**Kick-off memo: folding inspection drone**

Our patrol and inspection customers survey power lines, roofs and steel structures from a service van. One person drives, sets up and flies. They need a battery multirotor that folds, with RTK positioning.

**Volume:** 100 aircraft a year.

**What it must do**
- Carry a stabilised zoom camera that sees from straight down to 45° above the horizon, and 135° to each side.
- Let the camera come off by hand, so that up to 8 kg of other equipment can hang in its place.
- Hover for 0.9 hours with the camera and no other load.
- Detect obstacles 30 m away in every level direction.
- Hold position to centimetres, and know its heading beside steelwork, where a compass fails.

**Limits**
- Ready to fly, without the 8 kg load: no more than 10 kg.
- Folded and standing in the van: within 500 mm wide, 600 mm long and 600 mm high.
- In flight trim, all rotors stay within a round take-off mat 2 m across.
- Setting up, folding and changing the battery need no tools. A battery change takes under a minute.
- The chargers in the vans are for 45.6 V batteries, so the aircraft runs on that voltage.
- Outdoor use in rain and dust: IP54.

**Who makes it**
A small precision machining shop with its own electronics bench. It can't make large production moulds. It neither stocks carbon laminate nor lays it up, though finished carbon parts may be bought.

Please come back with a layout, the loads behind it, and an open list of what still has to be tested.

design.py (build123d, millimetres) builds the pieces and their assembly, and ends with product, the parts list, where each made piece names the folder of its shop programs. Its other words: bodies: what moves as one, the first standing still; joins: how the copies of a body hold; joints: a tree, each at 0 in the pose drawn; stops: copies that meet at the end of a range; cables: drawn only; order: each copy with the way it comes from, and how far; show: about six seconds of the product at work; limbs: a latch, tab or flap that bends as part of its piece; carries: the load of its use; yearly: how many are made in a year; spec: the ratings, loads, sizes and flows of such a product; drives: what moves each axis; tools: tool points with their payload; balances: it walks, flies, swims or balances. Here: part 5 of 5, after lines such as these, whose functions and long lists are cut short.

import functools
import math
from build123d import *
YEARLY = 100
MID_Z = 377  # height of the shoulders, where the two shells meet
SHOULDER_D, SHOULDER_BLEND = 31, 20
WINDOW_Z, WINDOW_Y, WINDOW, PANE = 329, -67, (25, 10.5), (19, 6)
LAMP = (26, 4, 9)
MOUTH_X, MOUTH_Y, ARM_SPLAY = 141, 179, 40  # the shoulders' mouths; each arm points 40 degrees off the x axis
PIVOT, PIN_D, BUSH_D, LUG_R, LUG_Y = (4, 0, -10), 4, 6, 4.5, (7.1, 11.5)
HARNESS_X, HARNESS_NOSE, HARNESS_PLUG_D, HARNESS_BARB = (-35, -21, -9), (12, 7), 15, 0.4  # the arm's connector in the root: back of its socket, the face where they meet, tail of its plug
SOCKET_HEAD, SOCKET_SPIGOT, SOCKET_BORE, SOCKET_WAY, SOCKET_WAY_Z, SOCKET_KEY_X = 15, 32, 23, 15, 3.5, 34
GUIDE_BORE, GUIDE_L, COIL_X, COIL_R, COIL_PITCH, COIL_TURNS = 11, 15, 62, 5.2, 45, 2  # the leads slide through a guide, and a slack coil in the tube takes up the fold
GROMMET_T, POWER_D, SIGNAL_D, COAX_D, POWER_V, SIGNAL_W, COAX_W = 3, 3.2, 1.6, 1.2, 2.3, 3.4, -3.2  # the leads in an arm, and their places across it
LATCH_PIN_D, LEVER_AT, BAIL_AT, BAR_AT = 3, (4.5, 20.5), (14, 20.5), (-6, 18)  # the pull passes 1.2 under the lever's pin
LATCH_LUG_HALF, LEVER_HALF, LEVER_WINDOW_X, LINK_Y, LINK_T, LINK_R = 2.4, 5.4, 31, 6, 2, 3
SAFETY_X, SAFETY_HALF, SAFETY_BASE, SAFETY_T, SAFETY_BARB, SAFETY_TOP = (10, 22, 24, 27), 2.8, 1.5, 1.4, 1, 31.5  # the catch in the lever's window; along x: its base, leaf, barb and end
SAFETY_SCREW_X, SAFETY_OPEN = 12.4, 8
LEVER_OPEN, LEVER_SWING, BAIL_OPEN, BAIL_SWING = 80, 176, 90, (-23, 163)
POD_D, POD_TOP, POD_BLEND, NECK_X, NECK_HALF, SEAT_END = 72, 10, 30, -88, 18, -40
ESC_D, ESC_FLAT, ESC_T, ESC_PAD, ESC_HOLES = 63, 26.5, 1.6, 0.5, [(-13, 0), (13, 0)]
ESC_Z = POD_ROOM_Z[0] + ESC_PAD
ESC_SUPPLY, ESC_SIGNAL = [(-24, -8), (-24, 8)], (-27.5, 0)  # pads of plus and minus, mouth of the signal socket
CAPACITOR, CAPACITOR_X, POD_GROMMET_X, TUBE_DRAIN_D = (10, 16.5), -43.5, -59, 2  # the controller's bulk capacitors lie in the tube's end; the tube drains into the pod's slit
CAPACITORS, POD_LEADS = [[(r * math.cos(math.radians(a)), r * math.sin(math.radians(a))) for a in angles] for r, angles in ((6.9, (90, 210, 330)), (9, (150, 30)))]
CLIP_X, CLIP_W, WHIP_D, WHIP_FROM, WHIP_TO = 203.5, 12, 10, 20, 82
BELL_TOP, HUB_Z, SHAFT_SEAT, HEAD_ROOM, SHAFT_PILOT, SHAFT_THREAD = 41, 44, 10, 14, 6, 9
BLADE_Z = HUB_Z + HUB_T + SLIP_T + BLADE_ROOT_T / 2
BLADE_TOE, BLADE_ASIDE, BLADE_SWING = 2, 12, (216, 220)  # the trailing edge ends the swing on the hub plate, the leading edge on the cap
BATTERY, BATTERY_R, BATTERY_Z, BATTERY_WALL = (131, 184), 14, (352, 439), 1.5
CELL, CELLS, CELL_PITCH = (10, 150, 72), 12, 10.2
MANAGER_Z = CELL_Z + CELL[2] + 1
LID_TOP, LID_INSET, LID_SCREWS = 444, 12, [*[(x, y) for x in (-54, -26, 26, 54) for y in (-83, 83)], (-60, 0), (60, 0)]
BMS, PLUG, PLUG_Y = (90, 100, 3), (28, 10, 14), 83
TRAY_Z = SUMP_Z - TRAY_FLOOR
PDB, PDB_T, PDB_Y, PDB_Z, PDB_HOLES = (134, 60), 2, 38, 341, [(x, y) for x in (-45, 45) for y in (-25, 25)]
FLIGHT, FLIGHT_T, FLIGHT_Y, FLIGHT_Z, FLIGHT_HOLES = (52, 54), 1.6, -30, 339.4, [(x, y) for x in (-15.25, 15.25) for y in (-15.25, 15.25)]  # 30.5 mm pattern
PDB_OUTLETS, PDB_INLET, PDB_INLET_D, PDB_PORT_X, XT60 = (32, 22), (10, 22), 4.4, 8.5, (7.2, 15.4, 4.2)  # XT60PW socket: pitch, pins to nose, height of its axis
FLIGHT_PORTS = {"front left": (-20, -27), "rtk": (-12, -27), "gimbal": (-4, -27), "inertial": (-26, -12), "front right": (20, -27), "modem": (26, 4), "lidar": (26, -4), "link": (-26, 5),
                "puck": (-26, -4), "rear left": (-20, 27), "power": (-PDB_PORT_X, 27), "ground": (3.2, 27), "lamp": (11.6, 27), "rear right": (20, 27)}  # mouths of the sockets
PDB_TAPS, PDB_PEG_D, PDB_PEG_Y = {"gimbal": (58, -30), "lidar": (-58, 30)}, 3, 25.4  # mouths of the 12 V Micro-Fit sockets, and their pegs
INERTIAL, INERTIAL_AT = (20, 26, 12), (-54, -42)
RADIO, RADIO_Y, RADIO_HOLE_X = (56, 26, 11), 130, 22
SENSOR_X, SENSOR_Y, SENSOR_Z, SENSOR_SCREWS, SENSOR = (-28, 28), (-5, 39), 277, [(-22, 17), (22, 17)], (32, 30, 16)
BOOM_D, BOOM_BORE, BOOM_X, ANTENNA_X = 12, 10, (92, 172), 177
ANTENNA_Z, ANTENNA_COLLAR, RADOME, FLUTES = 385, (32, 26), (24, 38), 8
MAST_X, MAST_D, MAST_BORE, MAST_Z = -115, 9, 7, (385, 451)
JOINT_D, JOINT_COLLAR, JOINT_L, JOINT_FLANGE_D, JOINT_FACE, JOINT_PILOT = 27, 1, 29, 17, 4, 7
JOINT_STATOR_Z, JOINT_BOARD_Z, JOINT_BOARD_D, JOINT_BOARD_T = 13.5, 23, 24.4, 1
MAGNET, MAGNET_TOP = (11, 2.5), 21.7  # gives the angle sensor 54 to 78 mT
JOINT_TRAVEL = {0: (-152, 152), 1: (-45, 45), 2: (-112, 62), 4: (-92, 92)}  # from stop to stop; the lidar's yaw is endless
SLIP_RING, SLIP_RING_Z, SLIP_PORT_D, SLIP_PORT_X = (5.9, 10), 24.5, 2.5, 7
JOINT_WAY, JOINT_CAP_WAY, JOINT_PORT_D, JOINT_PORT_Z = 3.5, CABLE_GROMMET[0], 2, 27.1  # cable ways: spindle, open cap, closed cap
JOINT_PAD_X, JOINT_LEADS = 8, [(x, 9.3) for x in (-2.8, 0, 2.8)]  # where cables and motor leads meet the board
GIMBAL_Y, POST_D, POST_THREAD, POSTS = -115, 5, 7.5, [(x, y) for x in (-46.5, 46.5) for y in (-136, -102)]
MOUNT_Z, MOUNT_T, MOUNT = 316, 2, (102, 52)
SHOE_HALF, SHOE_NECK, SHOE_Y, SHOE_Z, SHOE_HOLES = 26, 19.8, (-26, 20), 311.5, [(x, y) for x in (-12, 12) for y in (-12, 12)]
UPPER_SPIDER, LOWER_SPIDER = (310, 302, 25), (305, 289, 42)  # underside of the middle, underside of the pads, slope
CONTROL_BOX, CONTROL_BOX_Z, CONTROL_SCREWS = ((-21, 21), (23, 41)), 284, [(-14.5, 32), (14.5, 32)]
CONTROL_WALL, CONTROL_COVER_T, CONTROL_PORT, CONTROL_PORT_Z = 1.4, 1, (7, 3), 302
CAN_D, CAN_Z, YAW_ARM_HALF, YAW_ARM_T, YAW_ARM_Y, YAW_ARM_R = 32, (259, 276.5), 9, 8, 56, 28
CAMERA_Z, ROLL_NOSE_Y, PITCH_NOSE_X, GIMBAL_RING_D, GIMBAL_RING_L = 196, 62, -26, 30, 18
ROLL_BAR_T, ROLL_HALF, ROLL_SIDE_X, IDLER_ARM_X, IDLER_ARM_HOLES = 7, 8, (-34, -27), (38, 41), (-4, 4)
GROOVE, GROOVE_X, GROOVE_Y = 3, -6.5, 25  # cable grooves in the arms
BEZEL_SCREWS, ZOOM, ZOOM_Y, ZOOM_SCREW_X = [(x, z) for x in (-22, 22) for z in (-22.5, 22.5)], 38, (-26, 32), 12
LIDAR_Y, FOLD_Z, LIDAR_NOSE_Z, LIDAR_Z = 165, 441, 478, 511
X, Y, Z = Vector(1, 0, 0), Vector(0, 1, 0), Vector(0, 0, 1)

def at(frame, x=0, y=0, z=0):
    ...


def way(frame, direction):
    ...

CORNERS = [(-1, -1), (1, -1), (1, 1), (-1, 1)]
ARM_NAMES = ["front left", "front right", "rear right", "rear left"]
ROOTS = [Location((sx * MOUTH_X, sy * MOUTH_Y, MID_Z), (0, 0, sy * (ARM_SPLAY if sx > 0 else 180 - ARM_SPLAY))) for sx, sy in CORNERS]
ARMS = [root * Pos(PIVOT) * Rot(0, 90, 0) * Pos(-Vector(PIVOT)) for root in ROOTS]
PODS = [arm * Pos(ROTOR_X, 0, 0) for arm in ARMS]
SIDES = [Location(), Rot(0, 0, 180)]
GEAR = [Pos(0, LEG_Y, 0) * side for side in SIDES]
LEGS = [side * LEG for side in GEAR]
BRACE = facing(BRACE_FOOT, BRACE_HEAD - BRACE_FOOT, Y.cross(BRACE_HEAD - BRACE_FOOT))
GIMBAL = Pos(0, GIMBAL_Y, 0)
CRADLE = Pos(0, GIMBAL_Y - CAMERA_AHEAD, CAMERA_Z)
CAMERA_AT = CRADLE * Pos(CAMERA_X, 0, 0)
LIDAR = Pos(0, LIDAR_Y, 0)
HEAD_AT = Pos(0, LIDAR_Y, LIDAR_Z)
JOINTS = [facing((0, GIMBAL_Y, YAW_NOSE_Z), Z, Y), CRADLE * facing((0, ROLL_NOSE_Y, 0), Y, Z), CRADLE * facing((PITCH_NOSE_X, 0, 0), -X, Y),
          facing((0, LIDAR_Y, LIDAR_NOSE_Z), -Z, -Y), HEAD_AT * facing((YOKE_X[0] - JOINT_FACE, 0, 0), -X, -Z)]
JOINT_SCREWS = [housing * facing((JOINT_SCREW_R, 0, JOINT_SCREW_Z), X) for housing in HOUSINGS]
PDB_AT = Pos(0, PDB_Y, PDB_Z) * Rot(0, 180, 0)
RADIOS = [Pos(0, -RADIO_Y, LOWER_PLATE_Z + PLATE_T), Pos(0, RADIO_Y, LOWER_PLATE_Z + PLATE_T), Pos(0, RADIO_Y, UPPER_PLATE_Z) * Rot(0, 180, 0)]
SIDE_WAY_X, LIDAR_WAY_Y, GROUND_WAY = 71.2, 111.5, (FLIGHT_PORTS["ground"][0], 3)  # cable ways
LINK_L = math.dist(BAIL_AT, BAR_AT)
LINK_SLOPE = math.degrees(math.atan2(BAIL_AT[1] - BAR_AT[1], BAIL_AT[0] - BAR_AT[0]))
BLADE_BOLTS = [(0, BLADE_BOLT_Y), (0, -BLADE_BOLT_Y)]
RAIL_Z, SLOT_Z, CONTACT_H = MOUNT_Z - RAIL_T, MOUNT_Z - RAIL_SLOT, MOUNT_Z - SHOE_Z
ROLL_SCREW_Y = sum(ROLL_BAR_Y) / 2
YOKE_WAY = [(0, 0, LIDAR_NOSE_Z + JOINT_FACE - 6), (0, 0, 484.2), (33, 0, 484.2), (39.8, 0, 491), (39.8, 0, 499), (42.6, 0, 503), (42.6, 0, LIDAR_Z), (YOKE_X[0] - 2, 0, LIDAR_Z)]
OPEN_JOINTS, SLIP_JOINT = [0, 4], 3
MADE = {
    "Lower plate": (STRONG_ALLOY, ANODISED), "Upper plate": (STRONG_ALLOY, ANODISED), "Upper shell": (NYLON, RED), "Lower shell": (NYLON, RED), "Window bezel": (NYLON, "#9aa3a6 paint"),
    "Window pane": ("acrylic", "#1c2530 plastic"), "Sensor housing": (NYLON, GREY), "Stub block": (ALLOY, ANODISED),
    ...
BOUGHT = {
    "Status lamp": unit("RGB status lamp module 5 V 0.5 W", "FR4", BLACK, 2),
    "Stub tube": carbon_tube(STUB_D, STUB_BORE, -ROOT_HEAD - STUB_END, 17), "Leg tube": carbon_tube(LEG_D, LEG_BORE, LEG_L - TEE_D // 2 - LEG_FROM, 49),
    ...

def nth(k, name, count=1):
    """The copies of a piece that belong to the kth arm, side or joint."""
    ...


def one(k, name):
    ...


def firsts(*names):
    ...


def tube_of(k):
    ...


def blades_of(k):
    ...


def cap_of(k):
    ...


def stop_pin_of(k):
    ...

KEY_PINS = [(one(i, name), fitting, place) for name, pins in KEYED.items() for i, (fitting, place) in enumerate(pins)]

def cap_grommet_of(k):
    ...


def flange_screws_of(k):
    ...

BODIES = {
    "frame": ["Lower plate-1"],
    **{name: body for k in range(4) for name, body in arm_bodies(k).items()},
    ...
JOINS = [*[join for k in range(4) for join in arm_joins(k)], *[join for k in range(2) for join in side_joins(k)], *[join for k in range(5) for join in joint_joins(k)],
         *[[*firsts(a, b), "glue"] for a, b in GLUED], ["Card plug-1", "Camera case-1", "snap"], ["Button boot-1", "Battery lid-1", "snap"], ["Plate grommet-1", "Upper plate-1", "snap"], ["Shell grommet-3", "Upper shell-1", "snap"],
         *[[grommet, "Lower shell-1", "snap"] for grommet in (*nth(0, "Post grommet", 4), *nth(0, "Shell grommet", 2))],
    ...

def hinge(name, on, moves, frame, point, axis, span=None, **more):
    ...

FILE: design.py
def arm_joints(k):
    name, arm, pod = ARM_NAMES[k], ARMS[k], PODS[k]
    unhooked = {f"{name} bail": BAIL_OPEN}
    aside = {f"{name} blade {i}": BLADE_ASIDE for i in (1, 2)}
    raised = {**unhooked, f"{name} fold": 90}
    return [
        hinge(f"{name} fold", "frame", f"{name} arm", ROOTS[k], PIVOT, -Y, (0, 90), after=unhooked, holds_by="hand"),  # it hangs on its stop; raised, the latch holds it
        hinge(f"{name} lever", f"{name} arm", f"{name} lever", arm, (LEVER_AT[0], 0, LEVER_AT[1]), -Y, (0, LEVER_SWING), after={**unhooked, **aside, f"{name} safety": SAFETY_OPEN},
              holds_by=[one(2 * k, "Lever washer"), one(k, "Latch lever")]),
        hinge(f"{name} bail", f"{name} lever", f"{name} bail", arm, (BAIL_AT[0], 0, BAIL_AT[1]), Y, BAIL_SWING, holds_by=[one(2 * k, "Bail washer"), one(k, "Latch lever")]),
        hinge(f"{name} rotor", f"{name} arm", f"{name} rotor", pod, (0, 0, HUB_Z), Z if k % 2 == 0 else -Z, after=raised),
        *[hinge(f"{name} blade {i + 1}", f"{name} rotor", f"{name} blade {i + 1}", pod, (0, y, BLADE_Z), -Z if y > 0 else Z, (0, BLADE_SWING[(i + k) % 2]), after=raised,
                holds_by=[nth(k, "Upper slip washer", 2)[i], blades_of(k)[i]]) for i, (_, y) in enumerate(BLADE_BOLTS)]]


def safety_leaf(k):
    root = SHOULDER_D / 2 + SAFETY_BASE + 1
    box = [[SAFETY_X[1] - 1, -SAFETY_HALF, root], [SAFETY_X[3] + 1, LEVER_HALF, SAFETY_TOP + 1]]
    return {"name": f"{ARM_NAMES[k]} safety", "of": one(k, "Safety catch"), "box": box, "at": at(ARMS[k], SAFETY_X[2], SAFETY_HALF - SAFETY_T / 2, root), "axis": way(ARMS[k], X),
            "range": [0, SAFETY_OPEN]}


JOINT_NAMES = ["camera yaw", "camera roll", "camera pitch", "lidar yaw", "lidar pitch"]
STOPPED = {0: "Yaw arm-1", 1: "Roll arm-1", 2: "Camera case-1", 4: "Lidar yoke-1"}  # the links with the stop slots
AXES = [*[joint for k in range(4) for joint in arm_joints(k)],
        hinge("camera yaw", "frame", "gimbal yoke", JOINTS[0], (0, 0, 0), Z, JOINT_TRAVEL[0]),
        hinge("camera roll", "gimbal yoke", "gimbal fork", JOINTS[1], (0, 0, 0), Z, JOINT_TRAVEL[1]),
        hinge("camera pitch", "gimbal fork", "camera", JOINTS[2], (0, 0, 0), Z, JOINT_TRAVEL[2]),
        hinge("lidar fold", "frame", "lidar pedestal", LIDAR, (0, 0, FOLD_Z), -X, (0, 90), holds_by=["Fold washer-1", "Lidar stand-1"]),
        hinge("lidar yaw", "lidar pedestal", "lidar yoke", JOINTS[3], (0, 0, 0), -Z),
        hinge("lidar pitch", "lidar yoke", "lidar head", JOINTS[4], (0, 0, 0), Z, JOINT_TRAVEL[4])]
# A rotor's controller holds 60 A in the phases (3.2 N m) and 33 A from the supply, which turns the propeller at 4450 rpm for 82 N
DRIVES = [*[{"joint": f"{name} rotor", "by": [one(k, "Motor stator"), one(k, "Magnet ring")], "rated": 1.6, "peak": 3.2, "speed": 26700} for k, name in enumerate(ARM_NAMES)],
          *[{"joint": name, "by": [one(k, "Joint stator"), one(k, "Joint rotor")], "rated": 0.04, "peak": 0.07, "speed": 180} for k, name in enumerate(JOINT_NAMES)]]


def put(copies, direction=None, travel=30, frame=Location()):
    step = {"put": [copies] if isinstance(copies, str) else copies}
    return {**step, "from": way(frame, direction), "travel": travel} if direction else step


def group(name, steps, direction, travel, frame=Location()):
    """Built aside, then put in."""
    return [{"group": name, "steps": steps}, put(f"@{name}", direction, travel, frame)]


def key_steps(*fittings):
    return [put(pin, -Z, 12, place) for pin, fitting, place in KEY_PINS if fitting in fittings]


def bearing(name, index):
    return [one(index, f"{name} inner"), one(index, f"{name} outer")]


def arm_steps(k):
    def fit(copies, direction, travel=30):
        return put(copies, direction, travel, ARMS[k])

    def sub(name, steps, direction, travel):
        return group(f"{ARM_NAMES[k]} {name}", steps, direction, travel, ARMS[k])

    def my(name):
        return one(k, name)

    links = nth(k, "Latch link", 2)
    socket = [put(my("Arm socket")), fit(my("Hinge bush"), Y), fit(my("Lead guide"), -X)]
    washers = nth(k, "Bail washer", 2)
    bail = [put(links[0]), fit([my("Bail pin"), my("Latch bar")], Y), fit(washers[0], Y)]
    latch = [fit(my("Latch lever"), Z), fit(nth(k, "Lever washer", 2), Z), fit(my("Lever pin"), Y), fit(my("Safety catch"), Z), fit(my("Safety screw"), Z),
             *sub("bail", bail, -Y, 25), fit(washers[1], Y), fit(links[1], Y)]
    capacitor = sub("capacitor", [put(my("Pod grommet")), fit(nth(k, "Supply capacitor", 3), X)], X, 40)
    whip = [fit(one(k - 2, "Whip clip"), X, 70), fit(one(k - 2, "Whip antenna"), -Z)] if k > 1 else []
    bell = [put(my("Motor bell")), fit(my("Motor shaft"), Z, 45), fit(my("Magnet ring"), -Z)]
    motor = [put(my("Motor base")), fit(bearing("Motor bearing", 2 * k + 1), -Z), fit([my("Bearing spacer"), my("Shaft spacer")], -Z), fit(bearing("Motor bearing", 2 * k), -Z),
             fit([my("Motor stator"), my("Motor winding")], Z), fit(nth(k, "Phase pin", 3), -Z), fit(nth(k, "Lead sleeve", 3), -Z),
             *sub("bell", bell, Z, 40), fit(my("Shaft washer"), -Z), fit(my("Shaft screw"), -Z)]
    drive = [put(my("Pod top")), *sub("motor", motor, Z, 25), fit(nth(k, "Motor screw", 4), -Z), fit(my("Position light"), X), *key_steps(my("Pod top"))]
    controller = [put(my("Motor controller")), fit(nth(k, "Phase socket", 3), Z)]
    hub = [put(my("Hub plate")), fit(nth(k, "Blade bolt", 2), -Z)]
    return [put(my("Heat sink")), fit(my("Thermal pad"), Z), *sub("controller", controller, Z, 30), fit(nth(k, "Controller screw", 2), Z),
            *sub("tube", [put(tube_of(k)), *whip, *capacitor, *sub("socket", socket, -X, 45), *key_steps(my("Arm socket")), *latch], Z, 40),
            fit(my("Pod gasket"), Z), fit(my("Tip shim"), Z), *sub("drive", drive, Z, 40), fit(nth(k, "Clamp screw", 4), Z), fit(my("Tip screw"), -Z),
            *sub("hub", hub, Z, 20), fit(nth(k, "Hub screw", 4), Z), fit(nth(k, "Blade sleeve", 2), Z), fit(nth(k, "Lower slip washer", 2), Z),
            *[fit(blade, Z, 40) for blade in blades_of(k)[::-1 if k % 2 == 0 else 1]], fit(nth(k, "Upper slip washer", 2), Z), fit(nth(k, "Blade spring", 2), Z), fit(my("Hub cap"), Z),
            fit(nth(k, "Nut washer", 2), Z), fit(nth(k, "Blade nut", 2), Z)]


def joint_steps(k, direction):
    def fit(copies, direction):
        return put(copies, direction, 35, JOINTS[k])

    steps = [put(one(k, "Joint housing")), *[fit(pin, -Z) for pin in stop_pin_of(k)], *[fit(bearing("Joint bearing", 2 * k + i), Z) for i in range(2)], fit(one(k, "Joint spindle"), -Z),
             *[fit(one(k, name), Z) for name in ("Joint rotor", "Joint stator", "Encoder magnet", "Board ring", "Joint board")], fit(one(k, "Spindle grommet"), -Z)]
    return group(f"{JOINT_NAMES[k]} drive", steps, direction, 40, JOINTS[k])


def cap_steps(k):
    """A joint is shut once its cables are soldered."""
    fitted = ["Slip ring-1", "Slip ring rotor-1"] if k == SLIP_JOINT else cap_grommet_of(k)
    if not fitted:
        return [put(cap_of(k), Z, 15, JOINTS[k])]
    return group(f"{JOINT_NAMES[k]} cap", [put(cap_of(k)), put(fitted, Z, 20, JOINTS[k])], Z, 15, JOINTS[k])


def lock_joint(k):
    return put(one(k, "Joint screw"), Z, 15, JOINT_SCREWS[k])


def leg_steps(k):
    leg, gear, screws = LEGS[k], GEAR[k], nth(k, "Brace screw", 2)
    steps = [put(one(k, "Leg tube")), put(one(k, "Leg collar"), Z, 110, leg), put(one(k, "Leg socket"), Z, 40, leg), put(one(k, "Skid tee"), -Z, 45, leg),
             put(one(k, "Skid tube"), Y, 240, leg), *[put(cap, side * Y, 30, leg) for cap, side in zip(nth(k, "Skid cap", 2), (-1, 1))],
             *key_steps(*[one(k, name) for name in ("Leg socket", "Leg collar", "Skid tee")])]
    return [*group(f"leg {k + 1}", steps, X, 40, gear), put(one(k, "Leg washer"), -Y), put(one(k, "Leg screw"), -Y), put(one(k, "Brace foot"), -Z), put(nth(k, "Foot screw", 2), -Z),
            put(one(k, "Brace"), X if way(BRACE, X).Z < 0 else -X, 30, gear * BRACE), put(screws, -Y, 20, gear)]


def boom_steps(k):
    side, boom = SIDES[k], ("Right boom-1", "Left boom-1")[k]
    boom_key, mast_key = key_steps("Mast foot-1")
    puck = [put("Mast foot-1"), put("Mast-1", Z), mast_key, put("Puck base-1", Z), *key_steps("Puck base-1"), put("Puck receiver-1", Z), put("Puck lid-1", Z), put(nth(0, "Puck screw", 3), -Z, 15)]
    mast = [*group("mast", puck, X, 80, side), boom_key] if k else []
    return [put(boom, X, 30, side), *key_steps(one(k, "Side bracket")), *mast, put(one(k, "Antenna foot"), X, 30, side), *key_steps(one(k, "Antenna foot")), put(one(k, "Antenna jack"), Z),
            put(nth(k, "Jack screw", 2), Z), put(one(k, "RTK antenna"), Z)]


def stub_steps(k):
    frame, root, seat = ROOTS[k], one(k, "Hinge root"), one(k, "Stub block")
    steps = [put(one(k, "Stub tube")), put(one(k, "Shoulder seal"), X, 15, frame), *group(f"{ARM_NAMES[k]} root", [put(root), put(one(k, "Harness socket"), -X, 20, frame)], X, 35, frame),
             put(nth(k, "Keeper screw", 2), X, 15, frame), put(seat, -X, 35, frame), *key_steps(root, seat)]
    return group(f"{ARM_NAMES[k]} stub", steps, Z, 40)


CAMERA_STEPS = [put("Camera case-1"), *joint_steps(2, Z), put(flange_screws_of(2), X, 70),
                *group("side cap", [put("Camera side cap-1"), put(bearing("Idler bearing", 0), X)], X, 15),
                *group("zoom", [put("Zoom block-1"), put("Motion sensor-1", -Z)], -Y, 90), put(nth(0, "Zoom screw", 2), Y), put("Camera pad-1", Z), put("Camera sink-1", Z),
                put("Camera bezel-1", -Y), put(nth(0, "Bezel screw", 4), -Y), put("Lens window-1", -Y), put("Card plug-1", Y)]
FORK_STEPS = [put("Roll arm-1"), put("Roll sleeve-1", Z), *joint_steps(1, Z), put(flange_screws_of(1), -Y), *group("camera", CAMERA_STEPS, X, 110), lock_joint(2), *cap_steps(2),
              put("Idler arm-1", X), put(nth(0, "Idler screw", 2), X), put("Idler pin-1", X)]
SUSPENSION_STEPS = [put("Lower spider-1"), put("Yaw housing-1", -Z), put(nth(0, "Yaw screw", 4), Z), put("Control box-1", -Z), put(nth(0, "Box screw", 2), Z),
                    *group("gimbal controller", [put("Control cover-1"), put("Gimbal controller-1", Z)], -Z, 20), put(nth(0, "Damper", 4), Z),
                    *group("shoe", [put("Release shoe-1"), put([*nth(0, "Shoe insert", 4), "Pad block-1"], -Z), put("Upper spider-1", -Z), put(nth(0, "Shoe screw", 4), -Z)], Z, 30),
                    put(nth(0, "Anti-drop pin", 4), -Z), put(nth(0, "Anti-drop collar", 4), Z, 10)]
GIMBAL_STEPS = [put("Yaw arm-1"), put("Yaw sleeve-1", Z), *joint_steps(0, Z), put(flange_screws_of(0), -Z), *group("fork", FORK_STEPS, -Y, 60), lock_joint(1), *cap_steps(1), *cap_steps(0),
                *group("suspension", SUSPENSION_STEPS, Z, 45), lock_joint(0)]
HEAD_STEPS = [put("Lidar case-1"), put(bearing("Idler bearing", 1), -X), *joint_steps(4, -Z), lock_joint(4)]
LIDAR_STEPS = [put("Lidar yoke-1"), *joint_steps(3, Z), put(flange_screws_of(3), Z), {"group": "lidar head", "steps": HEAD_STEPS},
               {"put": ["@lidar head"], "path": [[-1.1, 0, 0], [0, 0, 45]]}, put(flange_screws_of(4), X), put("Idler pin-2", -X), put("Pin screw-1", Y),
               cap_steps(4)[0], {"put": ["@lidar pitch cap"], "path": [[-6, 0, 0], [0, -40, 0]]}, put("Lidar module-1", -Y), put("Lidar bezel-1", -Y), put(nth(0, "Lidar pane", 2), -Y),
               *cap_steps(3), put("Lidar pedestal-1", -Z, 45), lock_joint(3)]
TRAY_STEPS = [put("Battery tray-1"), put("Bay gasket-1", Z), put("Battery plug-1", -Z), put(nth(0, "Plug screw", 2), -Z), put(["Plug gasket-1", *nth(0, "Ejector spring", 2)], Z, 90),
              put(firsts("Power board", "Flight board", "Inertial unit"), -Z, 40), put(nth(0, "Board screw", 8), -Z)]
BELLY_STEPS = [put("Lower shell-1"), put("Window bezel-1", -Y, 10), put("Window pane-1", -Y, 10), put("Status lamp-1", Y, 20),
               *group("ground sensor", [put("Sensor housing-1"), put("Ground sensor-1", Z, 45)], -Z, 20), put(nth(0, "Sensor screw", 2), Z),
               put([*nth(0, "Post grommet", 4), *nth(0, "Shell grommet", 2)], Z, 70), put([gasket for name in ("End", "Front side", "Rear side") for gasket in nth(0, f"{name} gasket", 2)], Z, 10)]
MOUNT_STEPS = [put("Mount plate-1"), put("Contact block-1", Z), put("Release rail-1", -Z), put(nth(0, "Rail screw", 4), Z)]
BATTERY_STEPS = [put("Battery case-1"), put("Battery socket-1", Z, 100), put(nth(0, "Socket screw", 2), Z, 100),
                 *[{"put": [one(k, "Cell")], "path": [[inward * CELL[0], 0, 0], [0, 0, 100]]} for k, inward in ((0, 1), (CELLS - 1, -1))],
                 *[put(cell, Z, 100) for cell in nth(0, "Cell", CELLS)[1:-1]], put("Battery manager-1", Z),
                 put("Lid gasket-1", Z), *group("lid", [put("Battery lid-1"), put("Button boot-1", -Z)], Z, 30), put(nth(0, "Lid screw", len(LID_SCREWS)), Z)]
# Every lead in the hull is plugged from below before the belly goes on; an arm is plugged into its root just before it is pinned
ORDER = [put("Lower plate-1"), put(nth(0, "Gimbal post", 4), -Z), put(nth(0, "Post screw", 4), Z), *[step for k in range(4) for step in stub_steps(k)],
         put([*nth(0, "Side bracket", 2), *nth(0, "Frame web", 4), "RTK receiver-1", "Link radio-1"], Z, 40), put([*nth(0, "Block screw", 16), *nth(0, "Bracket screw", 4), *nth(0, "Radio screw", 4)], -Z),
         put(nth(0, "Brace hanger", 2), -Z), put(nth(0, "Hanger screw", 4), -Z), *[put(one(k, "Tongue seal"), X, 30, side) for k, side in enumerate(SIDES)],
         *group("upper plate", [put("Upper plate-1"), put("Plate grommet-1", Z), put("Modem-1", -Z), put(nth(2, "Radio screw", 2), Z)], Z, 30),
         put([*nth(0, "Block screw", 28)[16:], *nth(1, "Bracket screw", 4)], Z), *group("tray", TRAY_STEPS, Z, 100), *group("cover", [put("Upper shell-1"), put("Shell grommet-3", Z), put(nth(1, "Screw seal", 4), -Z)], Z, 60),
         put([*nth(0, "Cover screw", 4), *nth(0, "Screw seal", 4)], Z, 40), put(nth(0, "Battery catch", 2), Z), put(nth(0, "Catch screw", 4), Z, 40), *boom_steps(0), *boom_steps(1),
         put("Lidar stand-1", Z), put(nth(0, "Stand screw", 4), Z), *group("lidar", LIDAR_STEPS, Z, 25), put(nth(0, "Fold nut", 2), Y, 20),
         *[put(one(k, name), side * X) for k, side in enumerate((1, -1)) for name in ("Fold washer", "Wave washer", "Fold screw")],
         *group("belly", BELLY_STEPS, -Z, 80), put(nth(0, "Shell screw", 4), -Z, 50), *group("mount", MOUNT_STEPS, -Z, 20), put(nth(1, "Post screw", 4), -Z), *leg_steps(0), *leg_steps(1),
         *[step for k, root in enumerate(ROOTS) for step in (put(one(k, "Harness plug"), X, 40, root), *group(f"{ARM_NAMES[k]} arm", arm_steps(k), X, 40, root),
                                                             put(one(k, "Hinge pin"), -Y, 30, root), put(one(k, "Hinge clip"), -X, 3.5, root))],
         *group("gimbal", GIMBAL_STEPS, -Y, 70), {"group": "locking pin", "steps": [put("Locking pin-1"), put("Locking ring-1", -Z, 10)]},
         {"put": ["@locking pin"], "path": [[0, 0, 8], [0, -40, 0]]}, *group("battery", BATTERY_STEPS, Z, 110)]


def every(joint, value):
    return {f"{name} {joint}": value for name in ARM_NAMES}


def hooking(lever):
    """Lever and bail with the bar at the keeper's height."""
    a = math.radians(lever)
    height = LEVER_AT[1] + (BAIL_AT[0] - LEVER_AT[0]) * math.sin(a) + (BAIL_AT[1] - LEVER_AT[1]) * math.cos(a)
    return {**every("lever", lever), **every("bail", round(lever + LINK_SLOPE - math.degrees(math.asin((height - BAR_AT[1]) / LINK_L)), 1))}


SHOW = [{"move": {**every("safety", SAFETY_OPEN), **every("bail", BAIL_OPEN), **every("blade 1", BLADE_ASIDE), **every("blade 2", BLADE_ASIDE)}, "seconds": 0.3},
        {"move": {**every("fold", 90), **every("lever", LEVER_OPEN)}, "seconds": 1.4},
        *[{"move": hooking(lever), "seconds": 0.1} for lever in (LEVER_OPEN, 50, 25, 0)],
        {"move": {**every("safety", 0), **every("blade 1", 90 + BLADE_TOE), **every("blade 2", 90 + BLADE_TOE)}, "seconds": 0.8},
        {"move": {**every("rotor", 900), "camera yaw": 75, "camera roll": 25, "camera pitch": -60, "lidar yaw": 120, "lidar pitch": 30}, "seconds": 1.6, "steady": True},
        {"move": {**every("rotor", 2160), "camera yaw": -75, "camera roll": -25, "camera pitch": 25, "lidar yaw": -120, "lidar pitch": -30}, "seconds": 2, "steady": True}]


def run(body, points, bend):
    """A cable's way in one body: straights with a bend at each corner; a fourth number gives a corner its own radius."""
    corners = [Vector(tuple(point)[:3]) for point in points]
    ways = [(b - a).normalized() for a, b in zip(corners, corners[1:])]
    through = [[body, corners[0], ways[0]]]
    for corner, point, before, after in zip(corners[1:], points[1:], ways, ways[1:]):
        radius, half = (*point, bend)[3], math.radians(before.get_angle(after)) / 2
        crest = [body, corner + (after - before).normalized() * radius * (1 / math.cos(half) - 1), (before + after).normalized()]
        reach = radius * math.tan(half)
        through += [[body, corner - before * reach, before], *([crest] if half > 0.45 else []), [body, corner + after * reach, after]]
    return [*through, [body, corners[-1], ways[-1]]]


def cable(d, colour, *runs):
    """From one run to the next the cable hangs free, and takes up the joint's travel."""
    return {"d": d, "finish": f"{colour} rubber", "through": [point for body, points in runs for point in run(body, points, 3.4 * d)]}


def inside(frame, *points):
    return [at(frame, *point) for point in points]


def beside(points, shift):
    """The way of one core of a lead."""
    return [(*(Vector(tuple(point)[:3]) + shift), *tuple(point)[3:]) for point in points]


def pair(d, *runs):
    """The red and the black core of a supply."""
    return [cable(d, colour, *[(body, beside(points, Vector(1, 1, 1) * side * 0.36 * d)) for body, points in runs]) for colour, side in (("red", 1), ("black", -1))]


def bus(*runs):
    return cable(0.5, "white", *[(body, beside(points, Vector(0.35, -0.35, 0))) for body, points in runs])


PORT_Z, LANE_Z = FLIGHT_Z + FLIGHT_T + 1.5, 344.8  # heights of the flight board's sockets and of the runs under the tray
OUTLET_Z, RADIO_Z = PDB_Z - PDB_T - XT60[2], [at(radio, 0, 0, RADIO[2] / 2).Z for radio in RADIOS]
RADIO_FACE = RADIO_Y - RADIO[1] / 2


def port(name):
    x, y = FLIGHT_PORTS[name]
    return (x, y + FLIGHT_Y, PORT_Z)


def tap(name):
    """Out of a 12 V socket of the power board."""
    x, y = PDB_TAPS[name]
    return inside(PDB_AT, *[(x, y + math.copysign(reach, y), PDB_T + 2.3) for reach in (0, 8)])


def through_arm(k, d, colour, lead, lane, riser, end):
    """Up beside the tray and along the stub to the socket; from the plug over the hinge, through the guide and round the slack coil."""
    (v, w), (sx, sy), splay, (back, _, tail) = lane, CORNERS[k], math.radians(ARM_SPLAY), HARNESS_X
    u = (riser - MOUTH_Y - v * sx * sy * math.cos(splay)) / math.sin(splay)
    coil = [(COIL_X + COIL_PITCH * i / 6, v + COIL_R * math.sin(i * math.pi / 3), w + COIL_R * math.cos(i * math.pi / 3)) for i in range(6 * COIL_TURNS + 1)]
    arm = inside(ARMS[k], (6, v, w + SOCKET_WAY_Z), (SOCKET_KEY_X, v, w + SOCKET_WAY_Z), *coil)
    return [cable(d, colour, ("frame", [*lead, *inside(ROOTS[k], (u, v, w), (back, v, w))])),
            cable(d, "black", ("frame", inside(ROOTS[k], (tail, v, w + 2), (tail + 3, v, w + 2.3))), (f"{ARM_NAMES[k]} arm", [*arm, *end]))]


def arm_cables(k):
    (sx, sy), pod, name, top = CORNERS[k], PODS[k], ARM_NAMES[k], ESC_Z + ESC_T
    cables = []
    for colour, (pad_x, pad_y), way_in in zip(("red", "black"), ESC_SUPPLY, POD_LEADS):
        v, w = math.copysign(POWER_V, pad_y), 0
        outer = v * sx * sy > 0
        x, y = sx * (PDB_OUTLETS[0] + (-1 if outer else 1) * XT60[0] / 2), 106.5 if outer else 101
        ramp = [(x, -36, OUTLET_Z), (x, -58, LANE_Z), (x, -y, LANE_Z)] if sy < 0 else [(x, 82, OUTLET_Z), (x, y, y + 249)]
        lead = [(x, PDB_Y + sy * (PDB_OUTLETS[1] + XT60[1]), OUTLET_Z), *ramp, (x, sy * y, MID_Z + w)]
        end = inside(pod, (NECK_X, *way_in), (SEAT_END + 2, *way_in), (pad_x - 5, pad_y, top + 1.6), (pad_x, pad_y, top + 1.6))
        cables += through_arm(k, POWER_D, colour, lead, (v, w), y, end)
        for v, w in CAPACITORS:
            v += math.copysign(2.5, pad_y)
            lead = inside(pod, (CAPACITOR_X, v, w), (CAPACITOR_X + 1.5, v, w), (SEAT_END + 6, (v + pad_y) / 2, w / 3 + 0.5), (pad_x - 1.5, pad_y, top + 0.6))
            cables.append(cable(0.8, colour, (f"{name} arm", lead)))
    x, y, w = port(name)[0], 103.8, SIGNAL_W
    ramp = [(x, -y, PORT_Z)] if sy < 0 else [(x, 1, PORT_Z), (x, 12, LANE_Z), (x, y, LANE_Z)]
    cables += through_arm(k, SIGNAL_D, "white", [port(name), *ramp, (x, sy * y, MID_Z + w)], (0, w), y, inside(pod, (NECK_X, 0, 0), (*ESC_SIGNAL, 0)))
    if sy > 0:
        v, w, z = 0, COAX_W, RADIO_Z[2 if sx > 0 else 1]
        end = inside(ARMS[k], (CLIP_X, v, 0), (CLIP_X, v, -WHIP_FROM))
        cables += through_arm(k, COAX_D, "black", [(sx * RADIO[0] / 2, 124, z), (sx * 36, 124, z), (sx * 44, 112, MID_Z + w)], (v, w), 106, end)
    return cables


def to_tail(name, side, lane):
    """From a side socket of the flight board back over the power board, past the battery plug."""
    x, y, z = port(name)
    return [(x, y, z), (side, y, z), (side, -8, LANE_Z), (side, 30, LANE_Z), (lane, 56, LANE_Z)]


def in_fixed_frame():
    (rtk_x, _, _), (gimbal_x, _, _), (lamp_x, _, _), power, puck = [port(name) for name in ("rtk", "gimbal", "lamp", "power", "puck")]
    contacts, coax_z, battery_z, pack_z = MOUNT_Z + CONTACT_H, RADIO_Z[0], PDB_Z + 2.6, MANAGER_Z + 4
    pdb_port, (inlet_x, inlet_y) = (power[0], PDB_Y - PDB[1] / 2, PDB_Z - PDB_T - 2), PDB_INLET
    ways = [
        *[(4.8, colour, [(x, PLUG_Y, BATTERY_Z[0] + PLUG[2]), (x, PLUG_Y, pack_z), (x, BMS[1] / 2, pack_z)]) for colour, x in (("red", inlet_x), ("black", -inlet_x))],
        *[(5.2, colour, [(x, PLUG_Y - PLUG[1] / 2, battery_z), (x, PDB_Y + inlet_y - PDB_INLET_D / 2 - 0.5, battery_z)]) for colour, x in (("red", inlet_x), ("black", -inlet_x))],
        (1.6, "red", [pdb_port, (power[0], pdb_port[1] - 2.8, pdb_port[2]), (power[0], power[1] + 2.8, PORT_Z), power]),
        (1.6, "white", [port("inertial"), (INERTIAL_AT[0] + INERTIAL[0] / 2, INERTIAL_AT[1], PORT_Z)]),
        (1.6, "white", [port("ground"), (*GROUND_WAY, PORT_Z), (*GROUND_WAY, SENSOR_Z + 2 + SENSOR[2])]),
        (1.6, "white", [port("lamp"), (lamp_x, GROUND_WAY[1], PORT_Z), (lamp_x, GROUND_WAY[1], WINDOW_Z), (lamp_x, WINDOW_Y + 8 + LAMP[1], WINDOW_Z)]),
        (1.6, "white", [port("rtk"), (rtk_x, -106, PORT_Z), (rtk_x, -106, coax_z), (rtk_x, -RADIO_FACE, coax_z)]),
        (1.6, "white", [port("gimbal"), (gimbal_x, -85, PORT_Z), (-1, -102, LANE_Z), (-1, GIMBAL_Y, LANE_Z), (-1, GIMBAL_Y, contacts)]),
        (1.6, "white", [puck, (-38, puck[1], PORT_Z), (-38, 1.2, LANE_Z), (-SIDE_WAY_X, 1.2, LANE_Z), (-SIDE_WAY_X, 1.2, MID_Z), (MAST_X, 1.2, MID_Z), (MAST_X, 1.2, MAST_Z[1] + 2)]),
        *[(1.6, "white", [*to_tail(name, s * 33, s * 22.3), (s * 22.3, 108, LANE_Z), (s * 22.3, 108, z), (s * 22.3, RADIO_FACE, z)])
          for name, s, z in (("link", -1, RADIO_Z[1]), ("modem", 1, RADIO_Z[2]))],
        (1.2, "black", [(1.2, GIMBAL_Y, contacts), (1.2, GIMBAL_Y, TRAY_Z - 1.5), (1.2, 20, TRAY_Z - 1.5), (-25, 55, TRAY_Z - 1.5), (-25, 110.5, TRAY_Z - 1.5), (-25, 110.5, coax_z), (-25, RADIO_FACE, coax_z)]),
        *[(1.2, "black", [(s * 20, -RADIO_FACE, coax_z), (s * 20, -112.5, coax_z), (s * 44, -112.5, coax_z), (s * SIDE_WAY_X, -84.5, coax_z), (s * SIDE_WAY_X, -40, coax_z),
                          (s * SIDE_WAY_X, -15, MID_Z), (s * SIDE_WAY_X, -1.2, MID_Z), (s * 150, -1.2, MID_Z), (s * ANTENNA_X, 0, MID_Z), (s * ANTENNA_X, 0, ANTENNA_Z - 3.5)]) for s in (1, -1)]]
    return [cable(d, colour, ("frame", points)) for d, colour, points in ways]


def joint_inlet(k):
    """Through the cap to the pads on the back of a joint's board."""
    pads = JOINT_BOARD_Z + JOINT_BOARD_T + 0.6
    if k in (1, 2):
        return inside(JOINTS[k], (JOINT_D / 2 + 7.5, 0, JOINT_PORT_Z), (10.5, 0, JOINT_PORT_Z), (JOINT_PAD_X - 1.5, 0, pads))
    if k == SLIP_JOINT:
        return inside(JOINTS[k], (SLIP_PORT_X, 0, JOINT_L + 2.5), (SLIP_PORT_X, 0, pads))
    return inside(JOINTS[k], (1.1, 0, JOINT_L + 2.5), (1.1, 0, pads), (JOINT_PAD_X, 0, pads))


def joint_outlet(k):
    """From the board's other pads into the hollow spindle, in which the cable twists."""
    return inside(JOINTS[k], (-JOINT_PAD_X, 0, JOINT_BOARD_Z + JOINT_BOARD_T + 0.6), (0, 0, JOINT_BOARD_Z + 2.8), (0, 0, JOINT_BOARD_Z - 1))

def gimbal_cables():
    slot, unit_top, groove_z, groove_y = LOWER_SPIDER[0] - 1.5, CONTROL_BOX_Z + 2 * CONTROL_COVER_T + 9, CAN_Z[0] + YAW_ARM_T / 2, YAW_ARM_Y - YAW_ARM_T / 2
    side_x, top_z, nose = sum(ROLL_SIDE_X) / 2, ROLL_HALF - 0.6, [at(joint) for joint in JOINTS]
    yaw_arm = [*inside(GIMBAL, (0, 0, groove_z), (GROOVE_X, GROOVE_Y, groove_z)), (*at(GIMBAL, GROOVE_X, groove_y, groove_z), YAW_ARM_R - YAW_ARM_T / 2),
               *inside(GIMBAL, (GROOVE_X, groove_y, CAMERA_Z + 32), (-12, groove_y, CAMERA_Z + 28), (-11, groove_y + 12, CAMERA_Z + 24))]
    roll_arm = [*inside(CRADLE, (0, ROLL_SCREW_Y, 0), (0, ROLL_SCREW_Y, top_z)), (*at(CRADLE, side_x, ROLL_SCREW_Y, top_z), 8.5),
                *inside(CRADLE, (side_x, 36, top_z), (side_x, 30, 12), (-44, 25, 11))]
    yoke, zoom_side = inside(LIDAR, *YOKE_WAY), -ZOOM / 2
    stand = [(24.8, 98, 358), (0, LIDAR_WAY_Y, 386), (0, LIDAR_WAY_Y, 430), (0, LIDAR_Y - 20, 434)]
    lidar_in, ring_end = ("lidar pedestal", joint_inlet(3)), SLIP_RING_Z + SLIP_RING[1]
    feed = [*tap("gimbal"), (-41, -8, OUTLET_Z), (-41, -40, OUTLET_Z), (-41, -60, PORT_Z), (-41, -84, PORT_Z), (-12, GIMBAL_Y, LANE_Z), (0, GIMBAL_Y, LANE_Z), (0, GIMBAL_Y, MOUNT_Z + CONTACT_H)]
    to_box, from_box = [inside(GIMBAL, (x, 13, slot), (x, 21, CONTROL_PORT_Z), (x, 30, CONTROL_PORT_Z), (x, 30, unit_top)) for x in (2, -2)]
    chain = [
        (1.2, [("frame", [*inside(GIMBAL, (2, 1.4, SHOE_Z), (2, 1.4, slot)), *to_box])]),
        (1, [("frame", [*from_box[::-1], *joint_inlet(0)])]),
        (0.8, [("frame", joint_outlet(0)), ("gimbal yoke", [nose[0], *yaw_arm, *joint_inlet(1)])]),
        (0.8, [("gimbal yoke", joint_outlet(1)), ("gimbal fork", [nose[1], *roll_arm, *joint_inlet(2)])]),
        (0.8, [("gimbal fork", joint_outlet(2)), ("camera", [nose[2], at(CAMERA_AT, zoom_side, 0, 0)])]),
        (0.8, [("camera", inside(CAMERA_AT, (zoom_side, 0, -12), (zoom_side - 4, 0, -12), (zoom_side - 4, 0, -ZOOM / 2 - 0.8), (-9, 0, -ZOOM / 2 - 0.8)))]),
        (0.8, [("lidar pedestal", inside(JOINTS[3], (-SLIP_PORT_X, 0, JOINT_BOARD_Z + JOINT_BOARD_T + 0.6), (-SLIP_PORT_X, 0, ring_end + 3.5), (0, 0, ring_end + 3.5), (0, 0, ring_end)))]),
        (0.8, [("lidar yoke", [at(JOINTS[3], 0, 0, MAGNET_TOP - 4), *yoke[1:]]), ("lidar head", joint_outlet(4)[::-1])]),
        (0.8, [("lidar head", [*joint_inlet(4)[:0:-1], *inside(HEAD_AT, (-2, 0, -1.4), (-9, -3, -1.4))])])]
    cases = ["frame", "gimbal yoke", "gimbal fork", "lidar pedestal", "lidar head"]
    leads = [(body, inside(joint, (x, y, JOINT_STATOR_Z + 7), (x, y, JOINT_BOARD_Z))) for body, joint in zip(cases, JOINTS) for x, y in JOINT_LEADS]
    cores = [*pair(1.2, ("frame", feed)), *pair(1, ("frame", [*tap("lidar"), (42, 98, TRAY_Z), *stand]), lidar_in),
             bus(("frame", [*to_tail("lidar", 38, 24.8), (24.8, 98, LANE_Z), *stand]), lidar_in), *[core for d, runs in chain for core in (*pair(d, *runs), bus(*runs))]]
    across_cap = [inside(joint, (JOINT_D / 2 + 7.5, 0, JOINT_PORT_Z), (0, 0, JOINT_PORT_Z), (0, 0, JOINT_BOARD_Z - 1)) for joint in JOINTS]
    video = [("frame", [at(GIMBAL, 0, 0, SHOE_Z), at(JOINTS[0], 0, 0, JOINT_BOARD_Z - 1)]), ("gimbal yoke", [nose[0], *yaw_arm, *across_cap[1]]),
             ("gimbal fork", [nose[1], *roll_arm, *across_cap[2]]), ("camera", [nose[2], at(CAMERA_AT, zoom_side, 0, 0)])]
    return [*cores, cable(0.5, "grey", *video), *[cable(0.5, "red", lead) for lead in leads]]


# Supply rails
#   45.6 V, 140 A at most: the twelve cells, through the battery manager (switch, 150 A fuse, protection, thermistor) and the blade connector, by 10 AWG leads to the power board and its three shunts;
#       the four rotors take 4 x 33 A at most, the converters 2 A
#   12 V for the camera gimbal, 5 A converter, 4 A resettable fuse, 3.4 A of load: on the power board, from a Micro-Fit socket
#   12 V for the lidar, 5 A converter, 2.5 A resettable fuse, 2.1 A of load: likewise
#   12 V for the link radio alone, 1 A fuse, 0.42 A of load, and 5 V, 3 A (two converters, either of which carries the rail): on the power board, by an eight-core lead to the flight board
#   3.3 V: a regulator on the flight board, on each motor controller, on each joint board and on the camera's motion sensor
# Loads, their drivers and their cables
#   four rotor motors, 30 A rated and 60 A peak in the phases: each the six transistors of its motor controller, by three bullet contacts through the motor's base;
#       the controller measures its current and temperature and holds 60 A in the phases and 33 A from the supply; three capacitors bear its 15 A of ripple;
#       it takes 45.6 V by two 14 AWG leads from an XT60 socket of the power board, and throttle by CAN, with a pulse-width line beside it, from the flight board, all through the connector in the arm's root
#   four position lights: two LEDs on each motor controller
#   five joint motors, 12 V, 1 A peak, and their encoders: the three-phase driver and the magnetic sensor of each joint board;
#       the camera's three, the zoom block and the motion sensor hang on one supply pair and one bus core from the gimbal controller: 22 AWG through the contact blocks, 24 AWG to the yaw joint, 26 AWG beyond it;
#       the gimbal controller has a CAN bus of its own from the flight board; the lidar's two joints and its module hang on a 24 AWG pair and a bus core, 26 AWG from the slip ring on
#   inertial unit, RTK receiver, modem, puck receiver, ground sensor and status lamp (5 V), link radio (12 V): a four-core lead each from the flight board;
#       there the 5 V leads end in JST SH plugs, the 12 V lead in a JST GH and the arms' leads in Molex Pico-Clasp, so that they can't be swapped
#   coaxial leads: RTK receiver to both upright antennas, link radio and modem to the whips on the rear arms, zoom block through the three spindles and the contact blocks to the link radio
# Stopping: a disarm command or the loss of CAN and pulses shuts the gate drivers; the battery manager's switch cuts every rail. There are no brakes.
CABLES = [*[lead for k in range(4) for lead in arm_cables(k)], *in_fixed_frame(), *gimbal_cables()]

product = {
    "name": "Folding RTK quadcopter",
    "yearly": YEARLY,
    "pieces": {**{name: {"folder": name.lower().replace(" ", "_"), "material": material, "finish": finish} for name, (material, finish) in MADE.items()}, **BOUGHT},
    "bodies": BODIES,
    "joins": JOINS,
    "joints": AXES,
    "limbs": [safety_leaf(k) for k in range(4)],
    "stops": [*[{"joint": f"{name} fold", "at": angle, "between": [one(k, "Arm socket"), one(k, "Hinge root")]} for k, name in enumerate(ARM_NAMES) for angle in (0, 90)],
              *[{"joint": f"{name} lever", "at": 0, "between": [one(k, "Latch lever"), one(k, "Arm socket")]} for k, name in enumerate(ARM_NAMES)],
              *[{"joint": JOINT_NAMES[k], "at": angle, "between": [*stop_pin_of(k), link]} for k, link in STOPPED.items() for angle in JOINT_TRAVEL[k]],
              *[{"joint": "lidar fold", "at": angle, "between": ["Lidar pedestal-1", "Lidar stand-1"]} for angle in (0, 90)]],
    "drives": DRIVES,
    "tools": [{"on": "Mount plate-1", "at": [0, GIMBAL_Y, MOUNT_Z], "payload_kg": 8}],
    "carries": [{"on": ["Release rail-1"], "newtons": 80}],
    "balances": True,
    "cables": CABLES,
    "order": ORDER,
    "show": SHOW,
    "spec": {"grams": 7800, "size": [439, 514, 531], "volts": 45.6, "ip": 54, "run_hours": 0.9},
}
